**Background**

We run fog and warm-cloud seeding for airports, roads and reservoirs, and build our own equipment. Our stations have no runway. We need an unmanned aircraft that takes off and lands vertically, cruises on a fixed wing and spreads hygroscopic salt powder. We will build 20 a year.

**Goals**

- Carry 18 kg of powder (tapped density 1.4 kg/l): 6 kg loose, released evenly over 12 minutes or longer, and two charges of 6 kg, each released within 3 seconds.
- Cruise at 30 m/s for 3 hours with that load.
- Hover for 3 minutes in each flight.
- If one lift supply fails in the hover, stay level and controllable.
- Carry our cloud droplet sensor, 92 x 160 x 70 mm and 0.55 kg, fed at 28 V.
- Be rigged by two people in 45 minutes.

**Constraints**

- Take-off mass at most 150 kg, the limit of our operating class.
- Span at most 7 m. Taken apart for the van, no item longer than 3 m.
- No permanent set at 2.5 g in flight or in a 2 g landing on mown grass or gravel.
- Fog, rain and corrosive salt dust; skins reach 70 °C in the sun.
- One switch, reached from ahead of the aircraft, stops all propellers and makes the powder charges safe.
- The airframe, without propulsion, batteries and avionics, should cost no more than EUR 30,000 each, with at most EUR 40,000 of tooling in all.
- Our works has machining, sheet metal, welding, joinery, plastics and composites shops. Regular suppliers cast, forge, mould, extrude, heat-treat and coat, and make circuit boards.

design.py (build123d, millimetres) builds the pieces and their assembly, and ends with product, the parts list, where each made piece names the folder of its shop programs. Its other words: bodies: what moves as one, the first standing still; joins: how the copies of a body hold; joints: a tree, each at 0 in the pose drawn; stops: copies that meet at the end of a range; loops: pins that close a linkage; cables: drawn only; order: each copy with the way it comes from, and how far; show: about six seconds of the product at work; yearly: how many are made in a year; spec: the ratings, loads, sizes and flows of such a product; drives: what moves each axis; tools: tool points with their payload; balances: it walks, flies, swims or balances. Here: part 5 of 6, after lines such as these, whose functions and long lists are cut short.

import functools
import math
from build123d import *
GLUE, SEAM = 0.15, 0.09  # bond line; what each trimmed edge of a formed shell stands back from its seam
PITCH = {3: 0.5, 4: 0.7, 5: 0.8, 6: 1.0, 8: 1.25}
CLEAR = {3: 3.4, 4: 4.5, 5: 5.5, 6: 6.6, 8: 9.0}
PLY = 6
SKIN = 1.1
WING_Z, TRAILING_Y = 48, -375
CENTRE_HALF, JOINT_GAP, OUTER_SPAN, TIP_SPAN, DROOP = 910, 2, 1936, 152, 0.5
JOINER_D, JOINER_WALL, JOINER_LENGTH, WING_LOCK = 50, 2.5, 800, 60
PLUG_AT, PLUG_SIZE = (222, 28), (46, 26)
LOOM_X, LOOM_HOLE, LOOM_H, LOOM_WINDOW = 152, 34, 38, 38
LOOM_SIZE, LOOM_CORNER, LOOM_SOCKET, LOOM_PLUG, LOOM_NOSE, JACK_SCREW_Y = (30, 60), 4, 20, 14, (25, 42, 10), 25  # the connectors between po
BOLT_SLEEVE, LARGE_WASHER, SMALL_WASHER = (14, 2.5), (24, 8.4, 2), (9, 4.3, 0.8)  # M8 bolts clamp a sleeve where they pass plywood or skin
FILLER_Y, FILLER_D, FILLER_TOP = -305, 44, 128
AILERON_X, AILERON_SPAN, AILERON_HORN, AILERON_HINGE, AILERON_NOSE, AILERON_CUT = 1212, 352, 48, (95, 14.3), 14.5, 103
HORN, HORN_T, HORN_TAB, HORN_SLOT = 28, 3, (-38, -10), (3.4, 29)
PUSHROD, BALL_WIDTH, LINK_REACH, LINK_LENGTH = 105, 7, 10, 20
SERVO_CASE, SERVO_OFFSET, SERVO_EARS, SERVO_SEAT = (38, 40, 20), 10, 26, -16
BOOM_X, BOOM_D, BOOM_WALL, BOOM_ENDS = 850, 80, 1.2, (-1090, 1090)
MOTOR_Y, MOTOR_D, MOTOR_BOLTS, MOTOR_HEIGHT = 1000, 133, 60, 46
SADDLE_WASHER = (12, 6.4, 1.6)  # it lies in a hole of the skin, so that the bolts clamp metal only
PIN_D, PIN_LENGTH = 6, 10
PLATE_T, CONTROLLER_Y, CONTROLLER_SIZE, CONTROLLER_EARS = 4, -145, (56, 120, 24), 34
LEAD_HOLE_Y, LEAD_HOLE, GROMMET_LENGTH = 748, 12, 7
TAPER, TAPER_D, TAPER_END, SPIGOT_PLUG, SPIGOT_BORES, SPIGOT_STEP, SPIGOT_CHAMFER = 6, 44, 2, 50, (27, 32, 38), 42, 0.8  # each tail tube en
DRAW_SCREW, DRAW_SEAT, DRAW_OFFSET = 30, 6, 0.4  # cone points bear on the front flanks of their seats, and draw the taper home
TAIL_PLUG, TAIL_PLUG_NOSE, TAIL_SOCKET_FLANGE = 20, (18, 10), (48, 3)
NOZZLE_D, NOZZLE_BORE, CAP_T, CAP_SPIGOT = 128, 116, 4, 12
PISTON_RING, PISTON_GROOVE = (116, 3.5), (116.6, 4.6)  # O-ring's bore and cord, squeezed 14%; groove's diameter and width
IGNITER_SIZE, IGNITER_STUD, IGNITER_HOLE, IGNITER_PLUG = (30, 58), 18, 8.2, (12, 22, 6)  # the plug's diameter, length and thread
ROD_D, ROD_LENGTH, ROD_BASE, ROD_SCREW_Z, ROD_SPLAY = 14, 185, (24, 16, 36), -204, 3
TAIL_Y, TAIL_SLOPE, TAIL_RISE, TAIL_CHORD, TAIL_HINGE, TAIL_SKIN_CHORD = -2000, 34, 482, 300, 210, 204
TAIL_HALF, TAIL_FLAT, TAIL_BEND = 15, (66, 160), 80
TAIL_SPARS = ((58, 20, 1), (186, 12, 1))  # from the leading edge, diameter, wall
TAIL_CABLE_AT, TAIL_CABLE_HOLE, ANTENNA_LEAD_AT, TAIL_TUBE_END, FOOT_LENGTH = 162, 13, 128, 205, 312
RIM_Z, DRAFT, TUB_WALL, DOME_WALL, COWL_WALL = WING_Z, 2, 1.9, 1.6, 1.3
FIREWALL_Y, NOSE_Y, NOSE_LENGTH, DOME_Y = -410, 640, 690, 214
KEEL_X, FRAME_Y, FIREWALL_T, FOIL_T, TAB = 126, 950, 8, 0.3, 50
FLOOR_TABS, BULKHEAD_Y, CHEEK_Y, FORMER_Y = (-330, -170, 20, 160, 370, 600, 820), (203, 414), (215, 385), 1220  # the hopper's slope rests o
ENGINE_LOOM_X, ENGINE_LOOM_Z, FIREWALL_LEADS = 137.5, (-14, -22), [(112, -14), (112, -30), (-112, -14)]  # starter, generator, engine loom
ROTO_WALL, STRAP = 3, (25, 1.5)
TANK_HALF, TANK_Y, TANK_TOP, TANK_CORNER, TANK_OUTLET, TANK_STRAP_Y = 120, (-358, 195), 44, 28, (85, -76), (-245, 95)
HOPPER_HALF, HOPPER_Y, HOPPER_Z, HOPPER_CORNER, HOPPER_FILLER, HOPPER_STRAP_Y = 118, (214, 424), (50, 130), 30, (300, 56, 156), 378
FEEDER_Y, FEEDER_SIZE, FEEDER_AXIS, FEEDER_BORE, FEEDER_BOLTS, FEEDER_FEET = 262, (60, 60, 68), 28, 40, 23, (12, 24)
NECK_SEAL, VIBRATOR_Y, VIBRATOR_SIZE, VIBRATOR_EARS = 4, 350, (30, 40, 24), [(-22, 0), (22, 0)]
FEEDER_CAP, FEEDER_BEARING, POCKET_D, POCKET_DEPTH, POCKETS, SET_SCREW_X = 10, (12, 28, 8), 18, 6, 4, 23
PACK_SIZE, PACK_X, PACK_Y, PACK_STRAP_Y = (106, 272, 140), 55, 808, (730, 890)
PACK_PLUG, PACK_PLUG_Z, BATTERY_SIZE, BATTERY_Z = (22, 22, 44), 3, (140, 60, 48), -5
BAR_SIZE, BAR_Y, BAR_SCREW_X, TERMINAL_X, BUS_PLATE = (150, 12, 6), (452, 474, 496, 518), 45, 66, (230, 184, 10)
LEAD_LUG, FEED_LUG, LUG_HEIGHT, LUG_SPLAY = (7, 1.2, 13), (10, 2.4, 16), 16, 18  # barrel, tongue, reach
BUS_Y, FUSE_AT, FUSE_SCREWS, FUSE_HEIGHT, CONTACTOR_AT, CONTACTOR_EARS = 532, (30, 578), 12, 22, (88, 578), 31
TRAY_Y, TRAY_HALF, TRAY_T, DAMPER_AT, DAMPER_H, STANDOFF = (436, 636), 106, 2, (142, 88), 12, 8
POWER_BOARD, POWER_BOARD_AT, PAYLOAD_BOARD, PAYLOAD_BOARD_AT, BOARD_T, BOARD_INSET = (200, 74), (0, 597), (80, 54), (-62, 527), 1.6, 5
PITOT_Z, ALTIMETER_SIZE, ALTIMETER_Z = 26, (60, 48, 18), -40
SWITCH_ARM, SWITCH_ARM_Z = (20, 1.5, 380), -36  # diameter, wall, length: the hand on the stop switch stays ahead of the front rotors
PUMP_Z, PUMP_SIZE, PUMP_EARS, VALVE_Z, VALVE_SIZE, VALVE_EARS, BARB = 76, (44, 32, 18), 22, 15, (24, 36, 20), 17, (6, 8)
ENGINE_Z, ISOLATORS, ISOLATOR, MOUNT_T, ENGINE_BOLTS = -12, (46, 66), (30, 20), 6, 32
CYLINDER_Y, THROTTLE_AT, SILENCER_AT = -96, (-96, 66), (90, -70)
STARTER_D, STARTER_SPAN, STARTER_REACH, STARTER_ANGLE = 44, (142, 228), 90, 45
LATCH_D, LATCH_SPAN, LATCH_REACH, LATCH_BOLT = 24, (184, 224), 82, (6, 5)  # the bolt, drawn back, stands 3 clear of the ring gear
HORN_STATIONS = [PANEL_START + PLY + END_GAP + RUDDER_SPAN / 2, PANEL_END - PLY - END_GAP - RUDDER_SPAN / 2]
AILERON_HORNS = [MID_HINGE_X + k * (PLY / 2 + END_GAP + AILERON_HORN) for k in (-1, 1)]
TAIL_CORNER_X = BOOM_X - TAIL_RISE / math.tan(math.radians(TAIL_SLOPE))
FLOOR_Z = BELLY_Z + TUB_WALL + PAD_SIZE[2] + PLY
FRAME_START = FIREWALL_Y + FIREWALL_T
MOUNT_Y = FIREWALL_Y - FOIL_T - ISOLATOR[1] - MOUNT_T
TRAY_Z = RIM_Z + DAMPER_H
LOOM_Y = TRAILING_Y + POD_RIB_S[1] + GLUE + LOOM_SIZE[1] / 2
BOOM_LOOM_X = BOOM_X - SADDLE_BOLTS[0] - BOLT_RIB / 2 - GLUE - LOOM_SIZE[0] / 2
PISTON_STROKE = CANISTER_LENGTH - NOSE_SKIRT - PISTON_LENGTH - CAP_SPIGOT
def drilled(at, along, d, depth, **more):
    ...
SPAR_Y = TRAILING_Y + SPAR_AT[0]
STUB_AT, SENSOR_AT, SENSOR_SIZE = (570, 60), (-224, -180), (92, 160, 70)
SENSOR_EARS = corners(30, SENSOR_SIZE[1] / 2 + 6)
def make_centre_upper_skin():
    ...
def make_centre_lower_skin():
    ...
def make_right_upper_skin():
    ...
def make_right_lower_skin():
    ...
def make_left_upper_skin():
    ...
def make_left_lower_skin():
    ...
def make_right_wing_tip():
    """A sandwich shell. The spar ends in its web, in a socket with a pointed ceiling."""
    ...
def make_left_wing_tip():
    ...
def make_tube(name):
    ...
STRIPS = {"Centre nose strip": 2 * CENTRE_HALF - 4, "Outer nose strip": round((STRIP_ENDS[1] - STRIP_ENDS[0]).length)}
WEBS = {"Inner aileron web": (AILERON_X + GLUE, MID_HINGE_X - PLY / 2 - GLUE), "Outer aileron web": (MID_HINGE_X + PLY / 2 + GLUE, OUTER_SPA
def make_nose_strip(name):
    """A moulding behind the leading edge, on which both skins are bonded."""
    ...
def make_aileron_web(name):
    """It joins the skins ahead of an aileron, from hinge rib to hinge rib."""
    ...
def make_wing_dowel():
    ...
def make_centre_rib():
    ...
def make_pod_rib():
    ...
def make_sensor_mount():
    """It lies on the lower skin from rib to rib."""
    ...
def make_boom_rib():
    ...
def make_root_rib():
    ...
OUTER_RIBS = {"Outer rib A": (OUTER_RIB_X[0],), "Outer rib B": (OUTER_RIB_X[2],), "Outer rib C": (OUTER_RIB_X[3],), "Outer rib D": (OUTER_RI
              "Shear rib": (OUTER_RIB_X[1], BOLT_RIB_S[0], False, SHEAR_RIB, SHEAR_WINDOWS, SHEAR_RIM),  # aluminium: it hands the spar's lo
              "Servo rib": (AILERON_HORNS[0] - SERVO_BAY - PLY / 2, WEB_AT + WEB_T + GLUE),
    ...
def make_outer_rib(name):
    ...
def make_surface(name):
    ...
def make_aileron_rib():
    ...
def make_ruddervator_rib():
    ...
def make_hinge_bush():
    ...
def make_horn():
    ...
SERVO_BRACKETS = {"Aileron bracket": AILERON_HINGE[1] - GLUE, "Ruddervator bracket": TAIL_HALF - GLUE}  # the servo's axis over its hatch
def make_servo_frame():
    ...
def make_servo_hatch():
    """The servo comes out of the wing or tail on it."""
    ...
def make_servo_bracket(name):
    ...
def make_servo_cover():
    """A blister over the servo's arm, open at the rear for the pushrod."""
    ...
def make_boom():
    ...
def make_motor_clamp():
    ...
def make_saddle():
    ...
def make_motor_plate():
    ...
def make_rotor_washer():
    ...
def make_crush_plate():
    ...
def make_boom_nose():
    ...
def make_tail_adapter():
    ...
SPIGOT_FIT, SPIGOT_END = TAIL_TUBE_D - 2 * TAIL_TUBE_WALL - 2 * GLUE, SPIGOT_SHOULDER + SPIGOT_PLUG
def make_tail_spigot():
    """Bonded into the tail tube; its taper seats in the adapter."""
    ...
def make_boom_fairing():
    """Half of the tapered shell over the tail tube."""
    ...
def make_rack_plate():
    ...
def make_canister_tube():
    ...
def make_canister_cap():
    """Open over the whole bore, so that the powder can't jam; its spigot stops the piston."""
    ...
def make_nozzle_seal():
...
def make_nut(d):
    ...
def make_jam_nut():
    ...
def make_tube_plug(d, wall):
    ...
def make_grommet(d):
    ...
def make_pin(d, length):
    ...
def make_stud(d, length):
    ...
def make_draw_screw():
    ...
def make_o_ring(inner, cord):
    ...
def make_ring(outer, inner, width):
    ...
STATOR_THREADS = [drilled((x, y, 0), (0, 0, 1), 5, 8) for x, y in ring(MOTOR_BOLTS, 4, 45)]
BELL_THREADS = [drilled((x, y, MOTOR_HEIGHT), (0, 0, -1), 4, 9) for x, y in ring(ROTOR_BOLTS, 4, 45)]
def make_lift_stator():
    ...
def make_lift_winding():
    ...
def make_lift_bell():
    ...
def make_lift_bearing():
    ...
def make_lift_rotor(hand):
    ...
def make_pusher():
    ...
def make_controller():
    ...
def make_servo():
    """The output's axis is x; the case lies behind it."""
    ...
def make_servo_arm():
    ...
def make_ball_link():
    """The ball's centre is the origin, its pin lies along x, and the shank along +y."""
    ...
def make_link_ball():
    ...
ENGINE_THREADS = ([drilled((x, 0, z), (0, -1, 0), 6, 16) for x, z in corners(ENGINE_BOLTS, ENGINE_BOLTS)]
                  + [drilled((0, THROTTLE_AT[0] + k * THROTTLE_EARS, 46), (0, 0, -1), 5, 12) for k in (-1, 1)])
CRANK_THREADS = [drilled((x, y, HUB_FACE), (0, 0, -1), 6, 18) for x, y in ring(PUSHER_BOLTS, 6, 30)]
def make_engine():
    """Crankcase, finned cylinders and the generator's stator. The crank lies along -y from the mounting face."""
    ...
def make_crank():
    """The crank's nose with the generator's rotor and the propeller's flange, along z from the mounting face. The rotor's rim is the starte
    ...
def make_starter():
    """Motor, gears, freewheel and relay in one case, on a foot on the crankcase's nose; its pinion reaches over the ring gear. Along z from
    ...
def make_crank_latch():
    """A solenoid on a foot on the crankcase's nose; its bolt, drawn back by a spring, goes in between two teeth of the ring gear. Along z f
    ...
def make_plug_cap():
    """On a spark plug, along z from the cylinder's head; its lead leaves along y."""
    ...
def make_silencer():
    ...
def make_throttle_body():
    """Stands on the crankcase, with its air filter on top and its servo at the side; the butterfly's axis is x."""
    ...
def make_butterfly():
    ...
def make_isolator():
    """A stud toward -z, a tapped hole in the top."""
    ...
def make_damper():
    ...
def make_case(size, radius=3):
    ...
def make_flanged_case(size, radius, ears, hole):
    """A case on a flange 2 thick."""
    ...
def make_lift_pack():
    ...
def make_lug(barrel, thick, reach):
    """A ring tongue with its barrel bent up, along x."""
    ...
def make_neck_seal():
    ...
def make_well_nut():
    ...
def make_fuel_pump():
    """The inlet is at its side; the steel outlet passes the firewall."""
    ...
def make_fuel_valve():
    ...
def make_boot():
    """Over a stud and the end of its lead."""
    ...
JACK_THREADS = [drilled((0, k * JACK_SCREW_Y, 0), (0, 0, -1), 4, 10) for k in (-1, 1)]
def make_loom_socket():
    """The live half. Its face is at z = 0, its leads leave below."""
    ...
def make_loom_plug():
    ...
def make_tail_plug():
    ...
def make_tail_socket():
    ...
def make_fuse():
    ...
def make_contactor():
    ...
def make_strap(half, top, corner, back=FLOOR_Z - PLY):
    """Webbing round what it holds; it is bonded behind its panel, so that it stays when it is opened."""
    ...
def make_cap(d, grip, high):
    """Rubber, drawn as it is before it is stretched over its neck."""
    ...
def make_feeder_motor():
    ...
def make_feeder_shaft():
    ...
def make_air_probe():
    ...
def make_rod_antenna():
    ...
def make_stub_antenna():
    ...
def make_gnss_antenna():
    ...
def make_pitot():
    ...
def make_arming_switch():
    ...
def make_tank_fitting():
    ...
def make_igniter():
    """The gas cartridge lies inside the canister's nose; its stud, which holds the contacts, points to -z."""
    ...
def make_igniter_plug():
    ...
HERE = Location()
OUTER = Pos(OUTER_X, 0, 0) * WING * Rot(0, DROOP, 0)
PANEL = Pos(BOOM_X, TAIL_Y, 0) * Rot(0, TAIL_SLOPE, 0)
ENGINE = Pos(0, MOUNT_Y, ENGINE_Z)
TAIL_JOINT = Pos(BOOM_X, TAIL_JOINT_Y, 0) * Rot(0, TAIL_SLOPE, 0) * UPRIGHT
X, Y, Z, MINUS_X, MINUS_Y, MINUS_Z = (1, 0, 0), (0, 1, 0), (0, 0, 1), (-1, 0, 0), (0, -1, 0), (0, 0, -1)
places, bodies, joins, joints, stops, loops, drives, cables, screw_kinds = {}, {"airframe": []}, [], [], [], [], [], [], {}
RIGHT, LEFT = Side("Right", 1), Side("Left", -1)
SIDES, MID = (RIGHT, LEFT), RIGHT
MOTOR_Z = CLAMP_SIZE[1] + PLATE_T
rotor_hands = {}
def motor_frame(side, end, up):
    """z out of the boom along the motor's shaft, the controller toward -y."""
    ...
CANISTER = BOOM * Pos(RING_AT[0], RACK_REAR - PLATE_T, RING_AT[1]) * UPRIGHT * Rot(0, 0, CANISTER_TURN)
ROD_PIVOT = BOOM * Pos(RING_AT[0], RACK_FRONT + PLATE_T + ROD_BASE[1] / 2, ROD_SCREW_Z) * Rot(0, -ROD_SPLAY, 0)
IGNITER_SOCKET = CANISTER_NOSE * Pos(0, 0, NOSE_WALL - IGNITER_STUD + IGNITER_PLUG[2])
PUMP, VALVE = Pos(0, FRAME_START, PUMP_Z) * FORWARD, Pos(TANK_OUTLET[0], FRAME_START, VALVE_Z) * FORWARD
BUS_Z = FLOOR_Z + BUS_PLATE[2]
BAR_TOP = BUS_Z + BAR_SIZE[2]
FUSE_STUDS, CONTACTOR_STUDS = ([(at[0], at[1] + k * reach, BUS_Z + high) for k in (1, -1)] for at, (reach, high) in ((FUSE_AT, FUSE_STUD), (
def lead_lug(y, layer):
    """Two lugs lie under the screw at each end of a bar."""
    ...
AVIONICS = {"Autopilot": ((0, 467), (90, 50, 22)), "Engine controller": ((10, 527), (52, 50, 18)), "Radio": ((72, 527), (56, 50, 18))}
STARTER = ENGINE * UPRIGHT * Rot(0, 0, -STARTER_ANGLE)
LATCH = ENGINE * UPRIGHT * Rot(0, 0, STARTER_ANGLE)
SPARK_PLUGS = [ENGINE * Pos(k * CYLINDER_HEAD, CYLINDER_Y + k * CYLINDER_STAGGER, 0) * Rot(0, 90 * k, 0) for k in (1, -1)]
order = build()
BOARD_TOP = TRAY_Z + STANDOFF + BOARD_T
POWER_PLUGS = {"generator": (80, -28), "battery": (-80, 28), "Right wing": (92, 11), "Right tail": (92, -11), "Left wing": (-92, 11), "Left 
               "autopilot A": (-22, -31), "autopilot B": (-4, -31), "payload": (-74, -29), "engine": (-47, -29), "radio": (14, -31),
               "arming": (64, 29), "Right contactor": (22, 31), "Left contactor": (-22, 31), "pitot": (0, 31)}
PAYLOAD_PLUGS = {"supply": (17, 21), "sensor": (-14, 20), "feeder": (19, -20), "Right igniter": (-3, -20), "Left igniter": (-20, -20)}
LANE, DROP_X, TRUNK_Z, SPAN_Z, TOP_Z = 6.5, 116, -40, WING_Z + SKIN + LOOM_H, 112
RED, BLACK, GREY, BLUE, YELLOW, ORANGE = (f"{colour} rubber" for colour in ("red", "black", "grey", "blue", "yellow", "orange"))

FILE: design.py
def wire_up():
    power = {name: (POWER_BOARD_AT[0] + x, POWER_BOARD_AT[1] + y, BOARD_TOP) for name, (x, y) in POWER_PLUGS.items()}
    payload = {name: (PAYLOAD_BOARD_AT[0] + x, PAYLOAD_BOARD_AT[1] + y, BOARD_TOP) for name, (x, y) in PAYLOAD_PLUGS.items()}
    socket = lambda unit, x, y: (AVIONICS[unit][0][0] + x, AVIONICS[unit][0][1] + y, TRAY_Z + TRAY_T + AVIONICS[unit][1][2])
    rise = lambda p, z=TOP_Z: [p, (p[0], p[1], z)]
    at = lambda frame, *p: tuple((frame * Pos(*p)).position)

    def drop(side, start, y, z):
        """From a socket over the tray's edge, and down beside the keel."""
        return [*rise((side.sign * start[0], *start[1:])), (DROP_X, y, TOP_Z), (DROP_X, y, z)]

    def trunk(y, column, row):
        """Aft between keel and tub, and up to the deck's socket."""
        x, z = LOOM_X + column * LANE, TRUNK_Z + row * LANE
        return [(x, y, z), (x, LOOM_Y + row * LANE, z), (x, LOOM_Y + row * LANE, RIM_Z - LOOM_SOCKET)]

    def loom(side, start, y, column, row):
        return [*drop(side, start, y, TRUNK_Z + row * LANE), *trunk(y, column, row)]

    def into_wing(column, row):
        """From the wing's plug up into its nose."""
        return rise((LOOM_X + column * LANE, LOOM_Y + row * LANE, RIM_Z + LOOM_PLUG), SPAN_Z - column * LANE)

    def to_boom(side, d, finish, in_pod, column, row, *beyond):
        """A lead in three lengths: in the pod, from the wing's plug to its socket, and from the boom's plug on."""
        x, y = BOOM_LOOM_X - column * LANE, LOOM_Y + row * LANE
        side.cable(d, finish, *in_pod)
        side.cable(d, finish, *into_wing(column, row), *rise((x, y, WING_Z + LOOM_SOCKET), SPAN_Z - column * LANE)[::-1])
        side.cable(d, finish, (x, y, WING_Z - LOOM_PLUG), *beyond)

    def into_boom(column, row, x):
        return [(across, LOOM_Y + row * LANE, -column * LANE) for across in (BOOM_LOOM_X - column * LANE, BOOM_X + x)]

    def under_boom(row, x):
        return [(BOOM_LOOM_X - LANE, LOOM_Y + row * LANE, -26), (BOOM_X + x, LOOM_Y + row * LANE, -70)]

    def over_spar(x, column, row, y, z):
        return [*into_wing(column, row), (x, LOOM_Y + row * LANE, SPAN_Z - column * LANE), (x, SPAR_Y + 45, 121), (x, SPAR_Y - 45, 121), (x, y, z)]

    def to_firewall(z, x, hole_z):
        """Aft between keel and tub, and in through the keel's last window."""
        return [(ENGINE_LOOM_X, FIREWALL_Y + 72, z), (x, FIREWALL_Y + 30, hole_z)]

    def engine_loom(side, start, y, z):
        return [*drop(side, start, y, z), (ENGINE_LOOM_X, y - 45, z)]

    def to_controller(end, up, x):
        z = up * (MOTOR_Z + 9)
        return [(BOOM_X + x, end * LEAD_HOLE_Y, z), (BOOM_X + x, end * (MOTOR_Y + CONTROLLER_Y - CONTROLLER_SIZE[1] / 2), z)]

    def ahead(start, x, z):
        """Along the deck's edge to the nose, clear of the packs' way out."""
        return [*rise(start, z), (0.72 * x, TRAY_Y[1] + 12, z), (x, TRAY_Y[1] + 46, RIM_Z + 3), (x, FRAME_Y + 12, RIM_Z + 3)]

    plug_y = PACK_Y - PACK_SIZE[1] / 2 - PACK_PLUG[1]
    for side, feeds in zip(SIDES, (BAR_Y[:2], BAR_Y[2:])):  # the right pack feeds the upper motors, the left the lower
        fuse, contactor = FUSE_STUDS, CONTACTOR_STUDS
        plus, minus = [(FEED_LUG[2], y, BAR_TOP + LUG_HEIGHT) for y in feeds]
        low, high = PACK_PLUG_Z - 13, PACK_PLUG_Z + 13
        side.cable(9, RED, (PACK_X, plug_y, low), (PACK_X, plug_y - 12, low), *rise(fuse[0], low)[::-1])
        side.cable(9, RED, *rise(fuse[1], low), *rise(contactor[0], low)[::-1])
        side.cable(9, RED, *rise(contactor[1], PACK_PLUG_Z), *rise(plus, PACK_PLUG_Z)[::-1])
        side.cable(9, BLACK, (PACK_X, plug_y, high), (PACK_X, plug_y - 20, high), (minus[0], FUSE_AT[1], high), *rise(minus, high)[::-1])
        side.cable(3, GREY, *rise(power["Right contactor"], 100), *[(CONTACTOR_AT[0] - 10, TRAY_Y[1] + 8, z) for z in (100, BUS_Z + 25)], (CONTACTOR_AT[0] - 14, CONTACTOR_AT[1] + 19.5, BUS_Z + 25))

    for side in SIDES:
        for k, y in enumerate(BAR_Y):
            up, row = 1 if k < 2 else -1, k - 1.5
            for column, end in ((-1, -1), (0, 1)):
                x, lane, start = 3.5 * (-1) ** k, up * 10, at(lead_lug(y, column + 1), LEAD_LUG[2], 0, LUG_HEIGHT)
                to_boom(side, 6, (RED, BLACK)[k % 2], [*rise(start, TRUNK_Z + row * LANE), *trunk(start[1], column, row)], column, row,
                        *into_boom(column, row, x), (BOOM_X + x, LOOM_Y + end * 120, lane), (BOOM_X + x, end * LEAD_HOLE_Y, lane), *to_controller(end, up, x))
        for end in (1, -1):
            for up in (1, -1):
                for d, x, colour in ((5, -8, RED), (5, 0, BLUE), (5, 8, BLACK), (2, 12, GREY)):
                    frame = motor_frame(side, end, up) * Pos(x, 0, MOTOR_Z + 3.5)
                    MID.cable(d, colour, at(frame, 0, CONTROLLER_Y + CONTROLLER_SIZE[1] / 2, 0), at(frame, 0, -67, 0))
            side.cable(3, YELLOW, *to_controller(end, 1, 10.5 * end)[::-1], *to_controller(end, -1, 10.5 * end))
        to_boom(side, 3, YELLOW, loom(side, socket("Autopilot", side.sign * 34, 12), 545, 1, 1.5), 1, 1.5,
                *into_boom(1, 1.5, -10.5), (BOOM_X - 10.5, LEAD_HOLE_Y, 0), *to_controller(1, 1, -10.5))
        side.cable(3, YELLOW, *to_controller(1, -1, -10.5)[::-1], (BOOM_X - 10.5, LEAD_HOLE_Y, -20), (BOOM_X + 10.5, -LEAD_HOLE_Y, -20), *to_controller(-1, -1, 10.5))

        plug_y, plug_z = TRAILING_Y + PLUG_AT[0], WING_Z + SKIN + PLUG_AT[1]
        side.cable(4, GREY, *loom(side, power[f"{side.name} wing"], 602, 1, -1.5))
        side.cable(4, GREY, *over_spar(680, 1, -1.5, plug_y, plug_z), (CENTRE_HALF - 21, plug_y, plug_z))
        servo = lambda x: [at(OUTER, x, s, h) for s, h in ((238, 26), (222, AILERON_HINGE[1]), (AILERON_HINGE[0] + PUSHROD + SERVO_OFFSET, AILERON_HINGE[1]))]
        inner, outer = AILERON_HORNS
        side.cable(3.5, GREY, (CENTRE_HALF + 19, TRAILING_Y + 232, plug_z), at(OUTER, 200, 238, 26), *servo(inner - 38))
        side.cable(3.5, GREY, *servo(inner - 26)[::-1], *servo(outer - 38))

        to_boom(side, 4, GREY, loom(side, power[f"{side.name} tail"], 586, 1, -0.5), 1, -0.5, *into_boom(1, -0.5, 0), (BOOM_X, -100, 0), at(TAIL_JOINT, 0, 0, -TAIL_PLUG - GLUE))
        servo = lambda s: [at(PANEL, -s, y, 0) for y in (-TAIL_CABLE_AT, PUSHROD - TAIL_HINGE - SERVO_OFFSET - SERVO_CASE[1] / 2)]
        lower, upper = HORN_STATIONS
        side.cable(3.5, GREY, *[at(TAIL_JOINT, 0, 0, z) for z in (TAPER_END + TAIL_PLUG, SPIGOT_END)], at(PANEL, 0, -TAIL_SPARS[0][0] + 60, 15.5), at(PANEL, 0, -TAIL_SPARS[0][0] - 20, 15.5),
                   at(PANEL, 0, 24 - TAIL_CABLE_AT, 0), at(PANEL, 0, -TAIL_CABLE_AT, 0), *servo(lower + 26))
        side.cable(3.5, GREY, *servo(lower + 38)[::-1], *servo(upper + 26))
        if side is RIGHT:
            side.cable(3.5, GREY, *servo(upper + 38)[::-1], (TAIL_CORNER_X, TAIL_Y - TAIL_CABLE_AT, TAIL_RISE, TAIL_BEND), (60, TAIL_Y - TAIL_CABLE_AT, TAIL_RISE),
                       *[(x, TAIL_Y - ANTENNA_LEAD_AT, TAIL_RISE + z) for x, z in ((24, 0), (0, 0), (0, TAIL_HALF + SKIN))])

        to_boom(side, 3, BLACK, loom(side, socket("Radio", side.sign * 14, 12), 555, 1, 0.75), 1, 0.75,
                *under_boom(0.75, 2), (BOOM_X + 2, LOOM_Y, -250), (*at(ROD_PIVOT, -40, 0, -44)[:2], -250), at(ROD_PIVOT, -ROD_D / 2, 0, -46))
        plug, bight = (at(IGNITER_SOCKET, 0, 0, -IGNITER_PLUG[1] - z) for z in (0, 24))
        to_boom(side, 3, RED, loom(side, payload[f"{side.name} igniter"], 565, 1, 0.25), 1, 0.25, *under_boom(0.25, -6), (BOOM_X - 6, *bight[1:]), bight, plug)

    RIGHT.cable(3, BLACK, *loom(RIGHT, socket("Radio", 14, -12), 515, 1.6, 0))
    RIGHT.cable(3, BLACK, *into_wing(1.6, 0), *[(STUB_AT[0], y, SPAN_Z - 1.6 * LANE) for y in (LOOM_Y, STUB_AT[1])], (*STUB_AT, WING_Z))
    LEFT.cable(3, GREY, *loom(LEFT, payload["sensor"], 515, 1.6, 0))
    LEFT.cable(3, GREY, *over_spar(-SENSOR_AT[0], 1.6, 0, SENSOR_AT[1], 82), (-SENSOR_AT[0], SENSOR_AT[1], WING_Z))
    RIGHT.cable(6, RED, *ahead(power["arming"], 147, TOP_Z), (87, 1040, RIM_Z + 4), *[at(ARMING_PLACE, 0, 0, z) for z in (-SWITCH_ARM[2] - 80, -30)])
    RIGHT.cable(4, GREY, *drop(RIGHT, payload["feeder"], 482, -10), (90, 450, -10), (90, 410, -10), (90, 330, FEEDER_Z), (90, FEEDER_Y + 17, FEEDER_Z))
    for a, b in ((power["autopilot A"], socket("Autopilot", -20, 16)), (power["autopilot B"], socket("Autopilot", -4, 16)), (power["payload"], payload["supply"]),
                 (power["engine"], socket("Engine controller", 0, 12)), (power["radio"], socket("Radio", 0, -12))):
        MID.cable(3.5, GREY, *rise(a), *rise(b)[::-1])
    MID.cable(3, RED, (90, FEEDER_Y + 14, FEEDER_Z + 10), (60, FEEDER_Y + 70, FEEDER_Z + 20), at(VIBRATOR, 0, 0, 60), at(VIBRATOR, 0, 0, VIBRATOR_SIZE[2] + 1))
    MID.cable(5, RED, *ahead(power["battery"], -132, TOP_Z), (-90, FRAME_Y + 30, RIM_Z + 12), *rise((-40, FRAME_Y + 30, BATTERY_Z + BATTERY_SIZE[1] / 2), RIM_Z + 12)[::-1])
    MID.cable(3, GREY, *ahead(socket("Autopilot", -8, 0), -140, 120), (-84, FRAME_Y + 72, RIM_Z + 4), *[(-20, FRAME_Y + 72, z) for z in (RIM_Z + 4, ALTIMETER_Z - 9)],
              (-20, FRAME_Y + PLY + ALTIMETER_SIZE[1], ALTIMETER_Z - 9))
    for d, colour, start, x, z, end in ((4, GREY, socket("Autopilot", -16, -12), 130, 124, -2), (3, RED, power["pitot"], 136, 118, 2)):
        MID.cable(d, colour, *ahead(start, x, z), (x - 60, 1040, RIM_Z + 3), (end, 1130, PITOT_Z), (end, FORMER_Y - 10, PITOT_Z))
    MID.cable(3, BLACK, *ahead(socket("Autopilot", 16, -12), 141, 130), (84, 1040, RIM_Z + 4), (0, 1160, RIM_Z + 4), (0, FORMER_Y - 21, RIM_Z + 4))

    (x, starter_z), (_, generator_z), _ = FIREWALL_LEADS
    upper_z, lower_z = ENGINE_LOOM_Z
    battery_y, post = FRAME_Y + PLY + 28, at(STARTER, 0, STARTER_REACH, STARTER_SPAN[0] + 18)
    RIGHT.cable(8, RED, (BATTERY_SIZE[0] / 2, battery_y, BATTERY_Z - 22), (ENGINE_LOOM_X, battery_y, upper_z), *to_firewall(upper_z, x, starter_z),
                *[(x, MOUNT_Y - 4, z) for z in (starter_z, post[2])], (x, *post[1:]), (post[0] + STARTER_D / 2, *post[1:]))
    for side, start, z, hole_z in ((RIGHT, power["generator"], lower_z, generator_z), (LEFT, socket("Engine controller", -14, 12), upper_z, starter_z)):
        side.cable(5, RED if side is RIGHT else GREY, *engine_loom(side, start, 535, z), *to_firewall(z, x, hole_z), (x, MOUNT_Y - 10, hole_z), (46, MOUNT_Y - 10, hole_z))
    for k, plug in zip((1, -1), SPARK_PLUGS):
        boot = at(plug, 0, 21.5, 12)
        MID.cable(6, BLACK, boot, (boot[0], MOUNT_Y - 21, ENGINE_Z), (k * 46, MOUNT_Y - 21, ENGINE_Z))
    MID.cable(3, GREY, *rise(at(ENGINE, 27, -40, 46), ENGINE_Z + THROTTLE_AT[1]), at(ENGINE, 40, THROTTLE_AT[0] + 17, THROTTLE_AT[1]))
    MID.cable(3, GREY, *rise(at(ENGINE, -30, -146, 46), ENGINE_Z + 58), *[at(LATCH, 0, LATCH_REACH, LATCH_SPAN[0] - z) for z in (18, 0)])

    hose_y, lead_y, barb = FRAME_START + BARB[0], FRAME_START + 12, VALVE_SIZE[1] / 2 + BARB[1]
    for colour, off in ((RED, 0), (BLACK, 4)):  # to the pump, and on to the valve
        LEFT.cable(3, colour, *engine_loom(LEFT, socket("Engine controller", -14, off - 12), 525 + off, lower_z - off), *to_firewall(lower_z - off, x, lower_z - off),
                   *rise((80 - off, lead_y, lower_z - off), PUMP_Z - off), (PUMP_SIZE[0] / 2, lead_y, PUMP_Z - off))
        MID.cable(3, colour, *rise((12 - off, lead_y, PUMP_Z - PUMP_SIZE[1] / 2), VALVE_Z + 10 - off), (TANK_OUTLET[0] - VALVE_SIZE[0] / 2, lead_y, VALVE_Z + 10 - off))
    MID.cable(8, YELLOW, *[(TANK_OUTLET[0], TANK_Y[0] + y, TANK_OUTLET[1]) for y in (8, 50)], (0, sum(TANK_Y) / 2, FLOOR_Z + ROTO_WALL + 5))  # pick-up with a weighted end
    MID.cable(8, YELLOW, (TANK_OUTLET[0], TANK_Y[0] - 13, TANK_OUTLET[1]), *rise((TANK_OUTLET[0], hose_y, TANK_OUTLET[1]), VALVE_Z - barb))
    MID.cable(8, YELLOW, *rise((TANK_OUTLET[0], hose_y, VALVE_Z + barb), PUMP_Z), (PUMP_SIZE[0] / 2 + BARB[1], hose_y, PUMP_Z))
    outlet, injector = at(PUMP, 0, 0, -FIREWALL_T - 2 * BARB[1]), at(ENGINE, 0, THROTTLE_AT[0] + 23, THROTTLE_AT[1] + 8)
    MID.cable(12, ORANGE, outlet, (0, outlet[1] - 20, outlet[2]), (0, injector[1] + 20, injector[2]), injector)


wire_up()


def copies(name, piece):
    return [place * piece for place in places[name]]


if __name__ == "__main__":
    assembly = Compound(children=[
        *copies("Tub", make_tub()),  # Tub
        *copies("Floor", make_floor()),  # Floor
        *copies("Bulkhead", make_bulkhead()),  # Bulkhead
        *copies("Firewall", make_firewall()),  # Firewall
        *copies("Firewall foil", make_firewall_foil()),  # Firewall foil
        *copies("Firewall sleeve", make_tube("Firewall sleeve")),  # Firewall sleeve
        *copies("Cowl lug", make_cowl_lug()),  # Cowl lug
        *copies("Fuel valve", make_fuel_valve()),  # Fuel valve
        *copies("Nose frame", make_nose_frame()),  # Nose frame
        *copies("Nose former", make_nose_former()),  # Nose former
        *copies("Gear pad", make_gear_pad()),  # Gear pad
        *copies("Radar altimeter", make_case(ALTIMETER_SIZE)),  # Radar altimeter
        *copies("Deck", make_deck()),  # Deck
        *copies("Wing sleeve", make_tube("Wing sleeve")),  # Wing sleeve
        *copies("Loom socket", make_loom_socket()),  # Loom socket
        *copies("Loom plug", make_loom_plug()),  # Loom plug
        *copies("Rim seal", make_rim_seal()),  # Rim seal
        *copies("Dome seal", make_dome_seal()),  # Dome seal
        *copies("Pitot", make_pitot()),  # Pitot
        *copies("Arming switch", make_arming_switch()),  # Arming switch
        *copies("Switch arm", make_tube("Switch arm")),  # Switch arm
        *copies("Keel", make_keel()),  # Keel
        *copies("Cheek", make_cheek()),  # Cheek
        *copies("Wing bracket", make_wing_bracket()),  # Wing bracket
        *copies("Isolator", make_isolator()),  # Isolator
        *copies("Hatch lug", make_hatch_lug()),  # Hatch lug
        *copies("Damper", make_damper()),  # Damper
        *copies("Satellite antenna", make_gnss_antenna()),  # Satellite antenna
        *copies("Feeder housing", make_feeder_housing()),  # Feeder housing
        *copies("Feeder rotor", make_feeder_rotor()),  # Feeder rotor
        *copies("Chute", make_tube("Chute")),  # Chute
        *copies("Neck seal", make_neck_seal()),  # Neck seal
        *copies("Feeder cap", make_feeder_cap()),  # Feeder cap
        *copies("Bearing outer ring", make_ring(FEEDER_BEARING[1], 17.3, FEEDER_BEARING[2])),  # Bearing outer ring
        *copies("Bearing inner ring", make_ring(17.1, FEEDER_BEARING[0], FEEDER_BEARING[2])),  # Bearing inner ring
        *copies("Feeder motor", make_feeder_motor()),  # Feeder motor
        *copies("Feeder motor shaft", make_feeder_shaft()),  # Feeder motor shaft
        *copies("Arch", make_arch()),  # Arch
        *copies("Runner", make_tube("Runner")),  # Runner
        *copies("Runner plug", make_runner_plug()),  # Runner plug
        *copies("Rear gear block", make_gear_block("Rear gear block")),  # Rear gear block
        *copies("Gear cap", make_gear_block("Gear cap")),  # Gear cap
        *copies("Middle gear block", make_gear_block("Middle gear block")),  # Middle gear block
        *copies("Front gear block", make_gear_block("Front gear block")),  # Front gear block
        *copies("Tank", make_tank()),  # Tank
        *copies("Tank fitting", make_tank_fitting()),  # Tank fitting
        *copies("Hopper", make_hopper()),  # Hopper
        *copies("Hopper cap", make_cap(HOPPER_FILLER[1], 16, 8)),  # Hopper cap
        *copies("Lift pack", make_lift_pack()),  # Lift pack
        *copies("Backup battery", make_case(BATTERY_SIZE)),  # Backup battery
        *copies("Tank strap", make_strap(TANK_HALF, TANK_TOP, TANK_CORNER)),  # Tank strap
        *copies("Hopper strap", make_strap(HOPPER_HALF, HOPPER_Z[1], HOPPER_CORNER - 2)),  # Hopper strap
        *copies("Pack strap", make_strap(PACK_X + PACK_SIZE[0] / 2, FLOOR_Z + PACK_SIZE[2], 1)),  # Pack strap
        *copies("Battery strap", make_strap(BATTERY_SIZE[0] / 2, PLY + BATTERY_SIZE[2], 1, 0)),  # Battery strap
        *copies("Vibrator", make_flanged_case(VIBRATOR_SIZE, 4, VIBRATOR_EARS, CLEAR[4])),  # Vibrator
        *copies("Bus plate", make_bus_plate()),  # Bus plate
        *copies("Bus bar", make_bus_bar()),  # Bus bar
        *copies("Bar cover", make_bar_cover()),  # Bar cover
        *copies("Boot", make_boot()),  # Boot
        *copies("Lift fuse", make_fuse()),  # Lift fuse
        *copies("Contactor", make_contactor()),  # Contactor
        *copies("Lead lug", make_lug(*LEAD_LUG)),  # Lead lug
        *copies("Feed lug", make_lug(*FEED_LUG)),  # Feed lug
        *copies("Tray", make_tray()),  # Tray
        *copies("Standoff", make_ring(4.2, 3, STANDOFF)),  # Standoff
        *copies("Power board", make_power_board()),  # Power board
        *copies("Payload board", make_payload_board()),  # Payload board
        *copies("Autopilot", make_case(AVIONICS["Autopilot"][1])),  # Autopilot
        *copies("Engine controller", make_case(AVIONICS["Engine controller"][1])),  # Engine controller
        *copies("Radio", make_case(AVIONICS["Radio"][1])),  # Radio
        *copies("Engine", make_engine()),  # Engine
        *copies("Crank", make_crank()),  # Crank
        *copies("Starter", make_starter()),  # Starter
        *copies("Crank latch", make_crank_latch()),  # Crank latch
        *copies("Plug cap", make_plug_cap()),  # Plug cap
        *copies("Silencer", make_silencer()),  # Silencer
        *copies("Engine mount", make_engine_mount()),  # Engine mount
        *copies("Fuel pump", make_fuel_pump()),  # Fuel pump
        *copies("Throttle body", make_throttle_body()),  # Throttle body
        *copies("Butterfly", make_butterfly()),  # Butterfly
        *copies("Pusher", make_pusher()),  # Pusher
        *copies("Crush plate", make_crush_plate()),  # Crush plate
        *copies("Upper cowl", make_upper_cowl()),  # Upper cowl
        *copies("Lower cowl", make_lower_cowl()),  # Lower cowl
        *copies("Heat mat", make_heat_mat()),  # Heat mat
        *copies("Heat shield", make_heat_shield()),  # Heat shield
        *copies("Cowl link", make_cowl_link()),  # Cowl link
        *copies("Main spar", make_tube("Main spar")),  # Main spar
        *copies("Centre rear spar", make_tube("Centre rear spar")),  # Centre rear spar
        *copies("Centre lower skin", make_centre_lower_skin()),  # Centre lower skin
        *copies("Centre upper skin", make_centre_upper_skin()),  # Centre upper skin
        *copies("Sensor mount", make_sensor_mount()),  # Sensor mount
        *copies("Pod rib", make_pod_rib()),  # Pod rib
        *copies("Centre rib", make_centre_rib()),  # Centre rib
        *copies("Centre nose strip", make_nose_strip("Centre nose strip")),  # Centre nose strip
        *copies("Outer nose strip", make_nose_strip("Outer nose strip")),  # Outer nose strip

        *copies("Boom rib", make_boom_rib()),  # Boom rib
        *copies("Wing dowel", make_wing_dowel()),  # Wing dowel
        *copies("Wing plug", make_case((*PLUG_SIZE, 20), 6)),  # Wing plug
        *copies("Front fairing", make_front_fairing()),  # Front fairing
        *copies("Rear fairing", make_rear_fairing()),  # Rear fairing
        *copies("Stub antenna", make_stub_antenna()),  # Stub antenna
        *copies("Cloud sensor", make_flanged_case(SENSOR_SIZE, 8, SENSOR_EARS, CLEAR[3])),  # Cloud sensor
        *copies("Air probe", make_air_probe()),  # Air probe
        *copies("Filler cap", make_cap(FILLER_D, 20, 9)),  # Filler cap
        *copies("Boom", make_boom()),  # Boom
        *copies("Tail adapter", make_tail_adapter()),  # Tail adapter
        *copies("Tail socket", make_tail_socket()),  # Tail socket
        *copies("Draw screw", make_draw_screw()),  # Draw screw
        *copies("Boom nose", make_boom_nose()),  # Boom nose
        *copies("Grommet 34", make_grommet(LOOM_HOLE)),  # Grommet 34
        *copies("Grommet 12", make_grommet(LEAD_HOLE)),  # Grommet 12
        *copies("Motor clamp", make_motor_clamp()),  # Motor clamp
        *copies("Saddle", make_saddle()),  # Saddle
        *copies("Clamp pin", make_pin(PIN_D, PIN_LENGTH)),  # Clamp pin
        *copies("Motor plate", make_motor_plate()),  # Motor plate
        *copies("Lift motor stator", make_lift_stator()),  # Lift motor stator
        *copies("Lift motor bell", make_lift_bell()),  # Lift motor bell
        *copies("Lift motor winding", make_lift_winding()),  # Lift motor winding
        *copies("Lift motor bearing", make_lift_bearing()),  # Lift motor bearing
        *copies("Motor controller", make_controller()),  # Motor controller
        *copies("Rotor CCW", make_lift_rotor(1)),  # Rotor CCW
        *copies("Rotor washer", make_rotor_washer()),  # Rotor washer
        *copies("Rotor CW", make_lift_rotor(-1)),  # Rotor CW
        *copies("Wing joiner", make_tube("Wing joiner")),  # Wing joiner
        *copies("Outer spar", make_tube("Outer spar")),  # Outer spar
        *copies("Outer rear spar", make_tube("Outer rear spar")),  # Outer rear spar
        *copies("Joiner sleeve", make_tube("Joiner sleeve")),  # Joiner sleeve
        *copies("Root rib", make_root_rib()),  # Root rib
        *copies("Aileron rod", make_tube("Aileron rod")),  # Aileron rod
        *copies("Right lower skin", make_right_lower_skin()),  # Right lower skin
        *copies("Right upper skin", make_right_upper_skin()),  # Right upper skin
        *copies("Right wing tip", make_right_wing_tip()),  # Right wing tip
        *copies("Outer rib A", make_outer_rib("Outer rib A")),  # Outer rib A
        *copies("Shear rib", make_outer_rib("Shear rib")),  # Shear rib
        *copies("Outer rib B", make_outer_rib("Outer rib B")),  # Outer rib B
        *copies("Outer rib C", make_outer_rib("Outer rib C")),  # Outer rib C
        *copies("Outer rib D", make_outer_rib("Outer rib D")),  # Outer rib D
        *copies("Aileron bay rib", make_outer_rib("Aileron bay rib")),  # Aileron bay rib
        *copies("Inner aileron web", make_aileron_web("Inner aileron web")),  # Inner aileron web
        *copies("Outer aileron web", make_aileron_web("Outer aileron web")),  # Outer aileron web
        *copies("Inner hinge rib", make_outer_rib("Inner hinge rib")),  # Inner hinge rib
        *copies("Servo rib", make_outer_rib("Servo rib")),  # Servo rib
        *copies("Middle hinge rib", make_outer_rib("Middle hinge rib")),  # Middle hinge rib
        *copies("Tip rib", make_outer_rib("Tip rib")),  # Tip rib
        *copies("Servo", make_servo()),  # Servo
        *copies("Servo arm", make_servo_arm()),  # Servo arm
        *copies("Servo frame", make_servo_frame()),  # Servo frame
        *copies("Servo hatch", make_servo_hatch()),  # Servo hatch
        *copies("Aileron bracket", make_servo_bracket("Aileron bracket")),  # Aileron bracket
        *copies("Servo cover", make_servo_cover()),  # Servo cover
        *copies("Aileron A", make_surface("Aileron A")),  # Aileron A
        *copies("Hinge bush", make_hinge_bush()),  # Hinge bush
        *copies("Horn", make_horn()),  # Horn
        *copies("Aileron rib", make_aileron_rib()),  # Aileron rib
        *copies("Pushrod", make_stud(4, PUSHROD - 2 * LINK_REACH)),  # Pushrod
        *copies("Ball link", make_ball_link()),  # Ball link
        *copies("Link ball", make_link_ball()),  # Link ball
        *copies("Aileron B", make_surface("Aileron B")),  # Aileron B
        *copies("Rack plate", make_rack_plate()),  # Rack plate
        *copies("Rack rail", make_tube("Rack rail")),  # Rack rail
        *copies("Rod base", make_rod_base()),  # Rod base
        *copies("Rod antenna", make_rod_antenna()),  # Rod antenna
        *copies("Canister tube", make_canister_tube()),  # Canister tube
        *copies("Canister cap", make_canister_cap()),  # Canister cap
        *copies("Canister nose", make_canister_nose()),  # Canister nose
        *copies("Igniter", make_igniter()),  # Igniter
        *copies("Igniter plug", make_igniter_plug()),  # Igniter plug
        *copies("Piston", make_piston()),  # Piston
        *copies("Piston ring", make_o_ring(*PISTON_RING)),  # Piston ring
        *copies("Nozzle seal", make_nozzle_seal()),  # Nozzle seal
        *copies("Left lower skin", make_left_lower_skin()),  # Left lower skin
        *copies("Left upper skin", make_left_upper_skin()),  # Left upper skin
        *copies("Left wing tip", make_left_wing_tip()),  # Left wing tip
        *copies("Front tongue", make_tube("Front tongue")),  # Front tongue
        *copies("Rear tongue", make_tube("Rear tongue")),  # Rear tongue
        *copies("Tail top skin", make_tail_top_skin()),  # Tail top skin
        *copies("Tail knee", make_tail_knee()),  # Tail knee
        *copies("Tail top rib", make_tail_top_rib()),  # Tail top rib
        *copies("Tail tube", make_tube("Tail tube")),  # Tail tube
        *copies("Tail foot", make_tail_foot()),  # Tail foot
        *copies("Tail spigot", make_tail_spigot()),  # Tail spigot
        *copies("Tail plug", make_tail_plug()),  # Tail plug
        *copies("Tail receiver", make_gnss_antenna()),  # Tail receiver
        *copies("Tail front spar", make_tube("Tail front spar")),  # Tail front spar
        *copies("Tail rear spar", make_tube("Tail rear spar")),  # Tail rear spar
        *copies("Front spar plug", make_tube_plug(*TAIL_SPARS[0][1:])),  # Front spar plug
        *copies("Rear spar plug", make_tube_plug(*TAIL_SPARS[1][1:])),  # Rear spar plug
        *copies("Ruddervator rod", make_tube("Ruddervator rod")),  # Ruddervator rod
        *copies("Tail outer skin", make_tail_outer_skin()),  # Tail outer skin
        *copies("Tail inner skin", make_tail_inner_skin()),  # Tail inner skin
        *copies("Boom fairing", make_boom_fairing()),  # Boom fairing
        *copies("Tail hinge rib", make_tail_hinge_rib()),  # Tail hinge rib
        *copies("Tail servo rib", make_tail_servo_rib()),  # Tail servo rib
        *copies("Ruddervator bracket", make_servo_bracket("Ruddervator bracket")),  # Ruddervator bracket
        *copies("Ruddervator", make_surface("Ruddervator")),  # Ruddervator
        *copies("Ruddervator rib", make_ruddervator_rib()),  # Ruddervator rib
        *copies("Dome", make_dome()),  # Dome
        *copies("Button screw M3x10", make_screw("ISO7380", 3, 10)),  # Button screw M3x10
        *copies("Button screw M3x8", make_screw("ISO7380", 3, 8)),  # Button screw M3x8
        *copies("Button screw M4x10", make_screw("ISO7380", 4, 10)),  # Button screw M4x10
        *copies("Button screw M4x12", make_screw("ISO7380", 4, 12)),  # Button screw M4x12
        *copies("Button screw M4x30", make_screw("ISO7380", 4, 30)),  # Button screw M4x30
        *copies("Button screw M4x40", make_screw("ISO7380", 4, 40)),  # Button screw M4x40
        *copies("Button screw M4x6", make_screw("ISO7380", 4, 6)),  # Button screw M4x6
        *copies("Button screw M4x8", make_screw("ISO7380", 4, 8)),  # Button screw M4x8
        *copies("Button screw M5x10", make_screw("ISO7380", 5, 10)),  # Button screw M5x10
        *copies("Button screw M5x12", make_screw("ISO7380", 5, 12)),  # Button screw M5x12
        *copies("Button screw M5x16", make_screw("ISO7380", 5, 16)),  # Button screw M5x16
        *copies("Button screw M6x10", make_screw("ISO7380", 6, 10)),  # Button screw M6x10
        *copies("Button screw M6x16", make_screw("ISO7380", 6, 16)),  # Button screw M6x16
        *copies("Cap screw M4x14", make_screw("ISO4762", 4, 14)),  # Cap screw M4x14
        *copies("Cap screw M4x16", make_screw("ISO4762", 4, 16)),  # Cap screw M4x16
        *copies("Cap screw M4x20", make_screw("ISO4762", 4, 20)),  # Cap screw M4x20
        *copies("Cap screw M4x25", make_screw("ISO4762", 4, 25)),  # Cap screw M4x25
        *copies("Cap screw M4x30", make_screw("ISO4762", 4, 30)),  # Cap screw M4x30
        *copies("Cap screw M4x35", make_screw("ISO4762", 4, 35)),  # Cap screw M4x35
        *copies("Cap screw M5x110", make_screw("ISO4762", 5, 110)),  # Cap screw M5x110
        *copies("Cap screw M5x12", make_screw("ISO4762", 5, 12)),  # Cap screw M5x12
        *copies("Cap screw M5x35", make_screw("ISO4762", 5, 35)),  # Cap screw M5x35
        *copies("Cap screw M5x45", make_screw("ISO4762", 5, 45)),  # Cap screw M5x45
        *copies("Cap screw M5x55", make_screw("ISO4762", 5, 55)),  # Cap screw M5x55
        *copies("Cap screw M6x110", make_screw("ISO4762", 6, 110)),  # Cap screw M6x110
        *copies("Cap screw M6x16", make_screw("ISO4762", 6, 16)),  # Cap screw M6x16
        *copies("Cap screw M6x50", make_screw("ISO4762", 6, 50)),  # Cap screw M6x50
        *copies("Cap screw M8x16", make_screw("ISO4762", 8, 16)),  # Cap screw M8x16
        *copies("Cap screw M8x60", make_screw("ISO4762", 8, 60)),  # Cap screw M8x60
        *copies("Cap screw M8x80", make_screw("ISO4762", 8, 80)),  # Cap screw M8x80
        *copies("Jam nut", make_jam_nut()),  # Jam nut
        *copies("Lock nut M4", make_nut(4)),  # Lock nut M4
        *copies("Lock nut M5", make_nut(5)),  # Lock nut M5
        *copies("Lock nut M8", make_nut(8)),  # Lock nut M8
        *copies("Set screw M4x16", make_stud(4, 16)),  # Set screw M4x16
        *copies("Set screw M6x8", make_stud(6, 8)),  # Set screw M6x8
        *copies("Button screw M6x60", make_screw("ISO7380", 6, WING_LOCK)),  # Button screw M6x60
        *copies("Tapping screw 2.9x9.5", make_tapping_screw()),  # Tapping screw 2.9x9.5
        *copies("Washer M6", make_ring(*SADDLE_WASHER)),  # Washer M6
        *copies("Washer M4", make_ring(*SMALL_WASHER)),  # Washer M4
        *copies("Large washer M8", make_ring(*LARGE_WASHER)),  # Large washer M8
        *copies("Well nut", make_well_nut()),  # Well nut
    ])


def made(material, finish, *names):
    return {name: {"folder": name.lower().replace(" ", "_"), "material": material, "finish": finish} for name in names}


def bought(what, finish, grams, threads=(), **more):
    listed = [{"male": h.get("male", False), "d": h["d"], "pitch": PITCH[h["d"]], "from": h["at"], "to": list(Vector(h["at"]) + Vector(h["along"]) * h["depth"])} for h in threads]
    return {"bought": what, "finish": finish, "grams": grams, **({"threads": listed} if listed else {}), **more}


WING_RED, WHITE, DARK, BARE, ANODISED, DYED = "#f5405f paint", "white paint", "#1c1c1e paint", "aluminium", "anodised aluminium", "#1c1c1e anodised aluminium"
LIFT_MOTOR = "brushless outrunner motor 133 x 46, wound for 24S packs, 120 V 7.5 kW, with angle sensor"
SERVO = "sealed brushless servo 28 V 8 N m, steel gears 300:1, CAN, with arm"
BALL_LINK = "ball link M4, 3 mm ball"
ENGINE_SET = "two-cylinder two-stroke boxer engine 274 cc 14 kW, fuel injected, with 28 V 1200 W generator, 24 V 900 W starter (60:1, with freewheel and relay), 28 V 10 W solenoid latch for its ring gear, ignition and silencers"
THROTTLE = "throttle body 34 mm with 28 V servo, injector and air filter"
LOOM_POLES = "sealed, with floating contacts: 8 of 100 A, 20 of 5 A and 2 coax"
GEARMOTOR = "geared motor 24 V 40 W, 100 rpm, 4 N m, with encoder"
PIECES = {
    **made("ASA", WING_RED, "Centre upper skin", "Centre lower skin", "Right upper skin", "Right lower skin", "Left upper skin", "Left lower skin", "Aileron A", "Aileron B"),
    **made("ASA", WHITE, "Tub", "Dome", "Tail outer skin", "Tail inner skin", "Tail top skin", "Boom fairing", "Ruddervator"),
    **made("PPSU", "white plastic", "Upper cowl", "Lower cowl"),
    **made("ABS V0", "#e07818 plastic", "Bar cover"),
    **made("acetal (POM)", "white plastic", "Piston"),
    **made("foam", "#3a3a3c foam", "Dome seal"),  # closed-cell
    **made("spruce", "spruce", *STRIPS),
    **made("ASA", "white plastic", "Right wing tip", "Left wing tip", "Tail foot", "Tail knee", "Front fairing", "Rear fairing"),
    **made("ASA", "#f5405f plastic", "Servo cover"),
    **made("aluminium 7075-T6", ANODISED, "Main spar", "Wing joiner", "Joiner sleeve", "Outer spar", "Pod rib", "Boom rib", "Root rib", "Shear rib", "Wing bracket", "Engine mount", "Runner", "Tail spigot"),
    **made("aluminium 6061-T6", BARE, "Centre rear spar", "Outer rear spar", "Tail front spar", "Tail rear spar", "Front tongue", "Rear tongue", "Tail tube", "Wing dowel",
           "Hatch lug", "Cowl lug", "Cowl link", "Wing sleeve", "Firewall sleeve", "Gear pad", "Tray", *SERVO_BRACKETS),
    **made("aluminium 6061-T6", ANODISED, "Chute", "Feeder housing", "Feeder cap", "Switch arm"),
    **made("aluminium 7075-T6", WHITE, "Boom"),
    **made("aluminium 6061-T6", WHITE, "Tail adapter"),
    **made("aluminium 5052-H32", WING_RED, "Servo hatch"),
    **made("aluminium 7075-T6", DYED, "Motor clamp", "Saddle", "Motor plate", "Rotor washer", "Crush plate", "Horn", *GEAR_BLOCKS),
    **made("aluminium 6061-T6", DYED, "Rack plate", "Rack rail", "Rod base", "Runner plug"),
    **made("aluminium 6061-T6", "#6e1f30 paint", "Canister tube", "Canister cap"),
    **made("aluminium 1050-H14", "#6e1f30 paint", "Canister nose"),
    **made("aluminium 1050-H14", WHITE, "Boom nose"),
    **made("card", "#4a1520 card", "Nozzle seal"),  # waxed
    **made("fabric", "#c9cccf fabric", "Heat mat"),  # aluminised glass cloth
    **made("plywood", "plywood", "Centre rib", *[name for name in OUTER_RIBS if name != "Shear rib"], "Aileron rib", "Ruddervator rib", "Tail hinge rib", "Tail servo rib", "Tail top rib",
           *WEBS, "Servo frame", "Sensor mount", "Floor", "Keel", "Bulkhead", "Firewall", "Nose frame", "Nose former", "Cheek", "Deck"),  # petrol-proof varnish, cut edges included, but none on the faces to be glued
    **made("stainless steel 304", "stainless steel", "Aileron rod", "Ruddervator rod", "Firewall foil", "Heat shield"),
    **made("stainless steel 316", "stainless steel", "Feeder rotor"),
    **made("alloy steel 42CrMo4", "#4a4238 paint", "Arch"),
    **made("phosphor bronze", "bronze", "Hinge bush"),
    **made("HDPE", "#e8e4d4 plastic", "Tank", "Hopper"),
    **made("phenolic laminate", "#7a4a26 plastic", "Bus plate"),
    **made("copper", "copper", "Bus bar"),
    **made("FR4", "green plastic", "Power board", "Payload board"),
    "Lift motor stator": bought(LIFT_MOTOR, "#2a2a2c paint", 620, STATOR_THREADS),
    "Lift motor winding": bought(LIFT_MOTOR, "copper", 330),
    "Lift motor bearing": bought(LIFT_MOTOR, "steel", 30),
    "Lift motor bell": bought(LIFT_MOTOR, DARK, 560, BELL_THREADS),
    "Motor controller": bought("potted motor controller for 24S packs, 150 V 120 A, CAN, with surge clamp, angle sensor input and keyed plugs, finned case", DARK, 400),
    "Rotor CCW": bought("carbon propeller 36 x 12 inch, counter-clockwise", "#2b2724 plastic", 240),
    "Rotor CW": bought("carbon propeller 36 x 12 inch, clockwise", "#2b2724 plastic", 240),
    "Pusher": bought("carbon pusher propeller 830 mm, two blades", "#8d949b paint", 620),
    "Engine": bought(ENGINE_SET, "#55585c paint", 5600, ENGINE_THREADS),
    "Crank": bought(ENGINE_SET, DARK, 2400, CRANK_THREADS),
    "Starter": bought(ENGINE_SET, DARK, 800),
    "Crank latch": bought(ENGINE_SET, DARK, 120),
    "Plug cap": bought(ENGINE_SET, DARK, 30),
    "Silencer": bought(ENGINE_SET, "stainless steel", 380),
    "Throttle body": bought(THROTTLE, "#3a3c40 paint", 330),
    "Butterfly": bought(THROTTLE, "brass", 20),
    "Fuel pump": bought("fuel pump 28 V 20 W, with filter and 3 bar regulator", DARK, 140),
    "Fuel valve": bought("fuel shut-off solenoid valve 28 V 5 W, normally closed, for 5 mm hose", DARK, 70),
    "Isolator": bought("anti-vibration mount 30 x 20, M8 stud and thread", "black plastic", 45, [drilled((0, 0, 0), MINUS_Z, 8, 20, male=True), drilled((0, 0, ISOLATOR[1]), MINUS_Z, 8, 12)]),
    "Damper": bought("anti-vibration mount 15 x 12, M4 stud and thread", "black plastic", 7, [drilled((0, 0, 0), MINUS_Z, 4, 12, male=True), drilled((0, 0, DAMPER_H), MINUS_Z, 4, 6)]),
    "Servo": bought(SERVO, DARK, 92),
    "Servo arm": bought(SERVO, "#b02030 paint", 8, [drilled((HORN_T / 2, 0, -HORN), MINUS_X, 3, HORN_T)]),
    "Ball link": bought(BALL_LINK, "black plastic", 3, [drilled((0, LINK_LENGTH, 0), MINUS_Y, 4, 12)]),
    "Link ball": bought(BALL_LINK, "steel", 1),
    "Feeder motor": bought(GEARMOTOR, "steel", 300),
    "Feeder motor shaft": bought(GEARMOTOR, "steel", 8),
    "Lift pack": bought("lithium polymer pack 24S 89 V 14 Ah 30C, with protection, thermistor and keyed plug pair", "#2d4f8f plastic", 8000),
    "Backup battery": bought("lithium polymer pack 7S 26 V 5 Ah 40C, with protection, thermistor and a second outlet fused at 80 A", "#2d4f8f plastic", 850),
    "Contactor": bought("sealed contactor 200 A 120 V, 28 V coil, with precharge", "#d8d4c8 plastic", 220),
    "Lift fuse": bought("bolted fuse 250 A 125 V in its holder", DARK, 90),
    "Arming switch": bought("arming and stop switch, latching, four poles, 28 V 10 A", "#d02020 plastic", 40),
    "Autopilot": bought("autopilot 5 V 4 W, two supply inputs, three inertial units, barometer, satellite receiver, four CAN buses", "#d9822b plastic", 160),
    "Engine controller": bought("engine control unit 28 V 10 W, CAN", DARK, 120),
    "Radio": bought("data radio 28 V 10 W, three antenna ports", "#8a8f96 paint", 110),
    "Radar altimeter": bought("radar altimeter 5 V 2 W", DARK, 70),
    "Pitot": bought("heated pitot probe 28 V 30 W, with airspeed sensor", "stainless steel", 90),
    "Satellite antenna": bought("satellite navigation antenna, 76 mm", "white plastic", 60),
    "Tail receiver": bought("satellite receiver with antenna and compass, 76 mm, 28 V 1 W, CAN", "white plastic", 80),
    "Rod antenna": bought("glass-fibre rod antenna, M8 base", "#9c8f7c plastic", 45, [drilled((0, 0, 0), Z, 8, 12, male=True)]),
    "Stub antenna": bought("stub antenna 110 mm", DARK, 25),
    "Cloud sensor": bought("cloud droplet sensor 28 V 8 W, with temperature and humidity probe", "#c9cccf paint", 520),
    "Air probe": bought("cloud droplet sensor 28 V 8 W, with temperature and humidity probe", "#4a4238 plastic", 25),
    "Igniter": bought("electric igniter 28 V 2 A with cool gas generator, 8 litres in 2 s, M8 stud whose contacts are shorted until it is plugged", "brass", 90,
                      [drilled((0, 0, 0), MINUS_Z, 8, IGNITER_STUD, male=True)]),
    "Igniter plug": bought("screw-locking plug M8, 2 poles, 4 A", DARK, 8, [drilled((0, 0, 0), MINUS_Z, 8, IGNITER_PLUG[2] + 2)]),
    "Piston ring": {"bought": "ORING {}x{}".format(*PISTON_RING)},
    "Loom socket": bought(f"keyed blind-mate socket, {LOOM_POLES}", DARK, 60, JACK_THREADS),
    "Loom plug": bought(f"keyed blind-mate plug, {LOOM_POLES}", DARK, 55),
    "Wing plug": bought("keyed blind-mate connector, 8 poles, 10 A", DARK, 22),
    "Tail plug": bought("keyed round blind-mate plug, 4 poles, 10 A", DARK, 16),
    "Tail socket": bought("keyed round blind-mate socket with flange and floating contacts, 4 poles, 10 A", DARK, 20),
    **{name: bought(f"end plug for {d} x {wall} tube", "white plastic", 2) for name, (_, d, wall) in zip(("Front spar plug", "Rear spar plug"), TAIL_SPARS)},
    "Filler cap": bought("vented push-on fuel cap, nitrile, for a 44 mm neck", "#f0f0ec rubber", 35, material="rubber"),
    "Hopper cap": bought("push-on sealing cap, nitrile, for a 56 mm neck", "black rubber", 35, material="rubber"),
    "Tank fitting": bought("push-in tank grommet, nitrile, with a barb for 5 mm fuel hose", "black rubber", 6, material="rubber"),
    **{name: bought("hook-and-loop cinch strap 25 mm", "black fabric", 25, material="fabric") for name in ("Tank strap", "Hopper strap", "Pack strap", "Battery strap")},
    **{f"Grommet {d}": bought(f"rubber grommet for a {d} mm hole", "black rubber", 2, material="rubber") for d in (LOOM_HOLE, LEAD_HOLE)},
    "Neck seal": bought("nitrile sleeve 38 x 46 x 12", "black rubber", 8, material="rubber"),
    "Rim seal": bought("self-adhesive EPDM foam tape 2 x 1", "#3a3a3c foam", 2, material="foam"),
    "Boot": bought("insulating boot for an M8 stud and its lug", "red rubber", 3, material="rubber"),
    "Well nut": bought("rubber well nut M4 with brass thread", "black rubber", 2, [drilled((0, 0, 1), MINUS_Z, 4, 12)], material="rubber"),
    "Vibrator": bought("bin vibrator 24 V 4 W", DARK, 70),
    "Lead lug": bought("crimp ring lug M6, 10 mm2, bent 90 degrees", "tin", 4),
    "Feed lug": bought("crimp ring lug M6, 25 mm2, bent 90 degrees", "tin", 10),
    "Bearing outer ring": {"bought": "BEARING 6001"},  # stainless and sealed on both sides
    "Bearing inner ring": {"bought": "BEARING 6001"},
    "Pushrod": {"bought": f"ROD M4x{PUSHROD - 2 * LINK_REACH}"},
    "Jam nut": {"bought": "ISO4035 M4"},
    "Clamp pin": {"bought": f"ISO2338 {PIN_D}x{PIN_LENGTH}"},
    "Standoff": {"bought": f"STANDOFF M3x{STANDOFF}"},
    "Set screw M4x16": {"bought": "ISO4026 M4x16"},
    "Set screw M6x8": {"bought": "ISO4026 M6x8"},
    "Draw screw": bought(f"set screw with cone point ISO 4027 M6 x {DRAW_SCREW}", "blackened steel", 5, [drilled((0, 0, 0), MINUS_Z, 6, DRAW_SCREW - 2.25, male=True)]),
    "Large washer M8": bought("large washer ISO 7093 M8", "zinc steel", 6),
    **{f"Washer M{d}": {"bought": f"ISO7089 M{d}"} for d in (4, 6)},
    **{f"Lock nut M{d}": {"bought": f"ISO10511 M{d}"} for d in NUTS},
    **{name: {"bought": standard} for name, standard in screw_kinds.items()},
}
SERVOS = {j["name"]: j["range"] for j in joints if j["name"].endswith("servo")}


def spin(turns):
    return {name: 360 * turns * hand for name, hand in rotor_hands.items()}


def deflect(roll, pitch):
    """Servo angles for stick positions from -1 to 1."""
    stick = lambda name: pitch if "ruddervator" in name else roll if name.startswith("right") else -roll
    return {name: (low + high + stick(name) * (high - low)) / 2 for name, (low, high) in SERVOS.items()}


product = {
    "name": "VTOL fixed-wing seeding UAV",
    "yearly": 20,
    "pieces": PIECES,
    "bodies": bodies,
    # Screws in tapped metal take medium threadlocker. The bolts of motor clamps, saddles and gear blocks are set to 2.5 kN, for the tubes' sake.
    "joins": joins,
    "joints": joints,
    "stops": stops,
    "loops": loops,
    "drives": drives,
    "balances": True,
    "tools": [{"on": "Hopper-1", "at": MID.spot(HERE, 0, HOPPER_FILLER[0], HOPPER_Z[0]), "payload_kg": 6},
              *[{"on": f"Canister tube-{k}", "at": side.spot(CANISTER, 0, 0, -(PISTON_STROKE + CAP_SPIGOT) / 2), "payload_kg": 6} for k, side in enumerate(SIDES, 1)]],
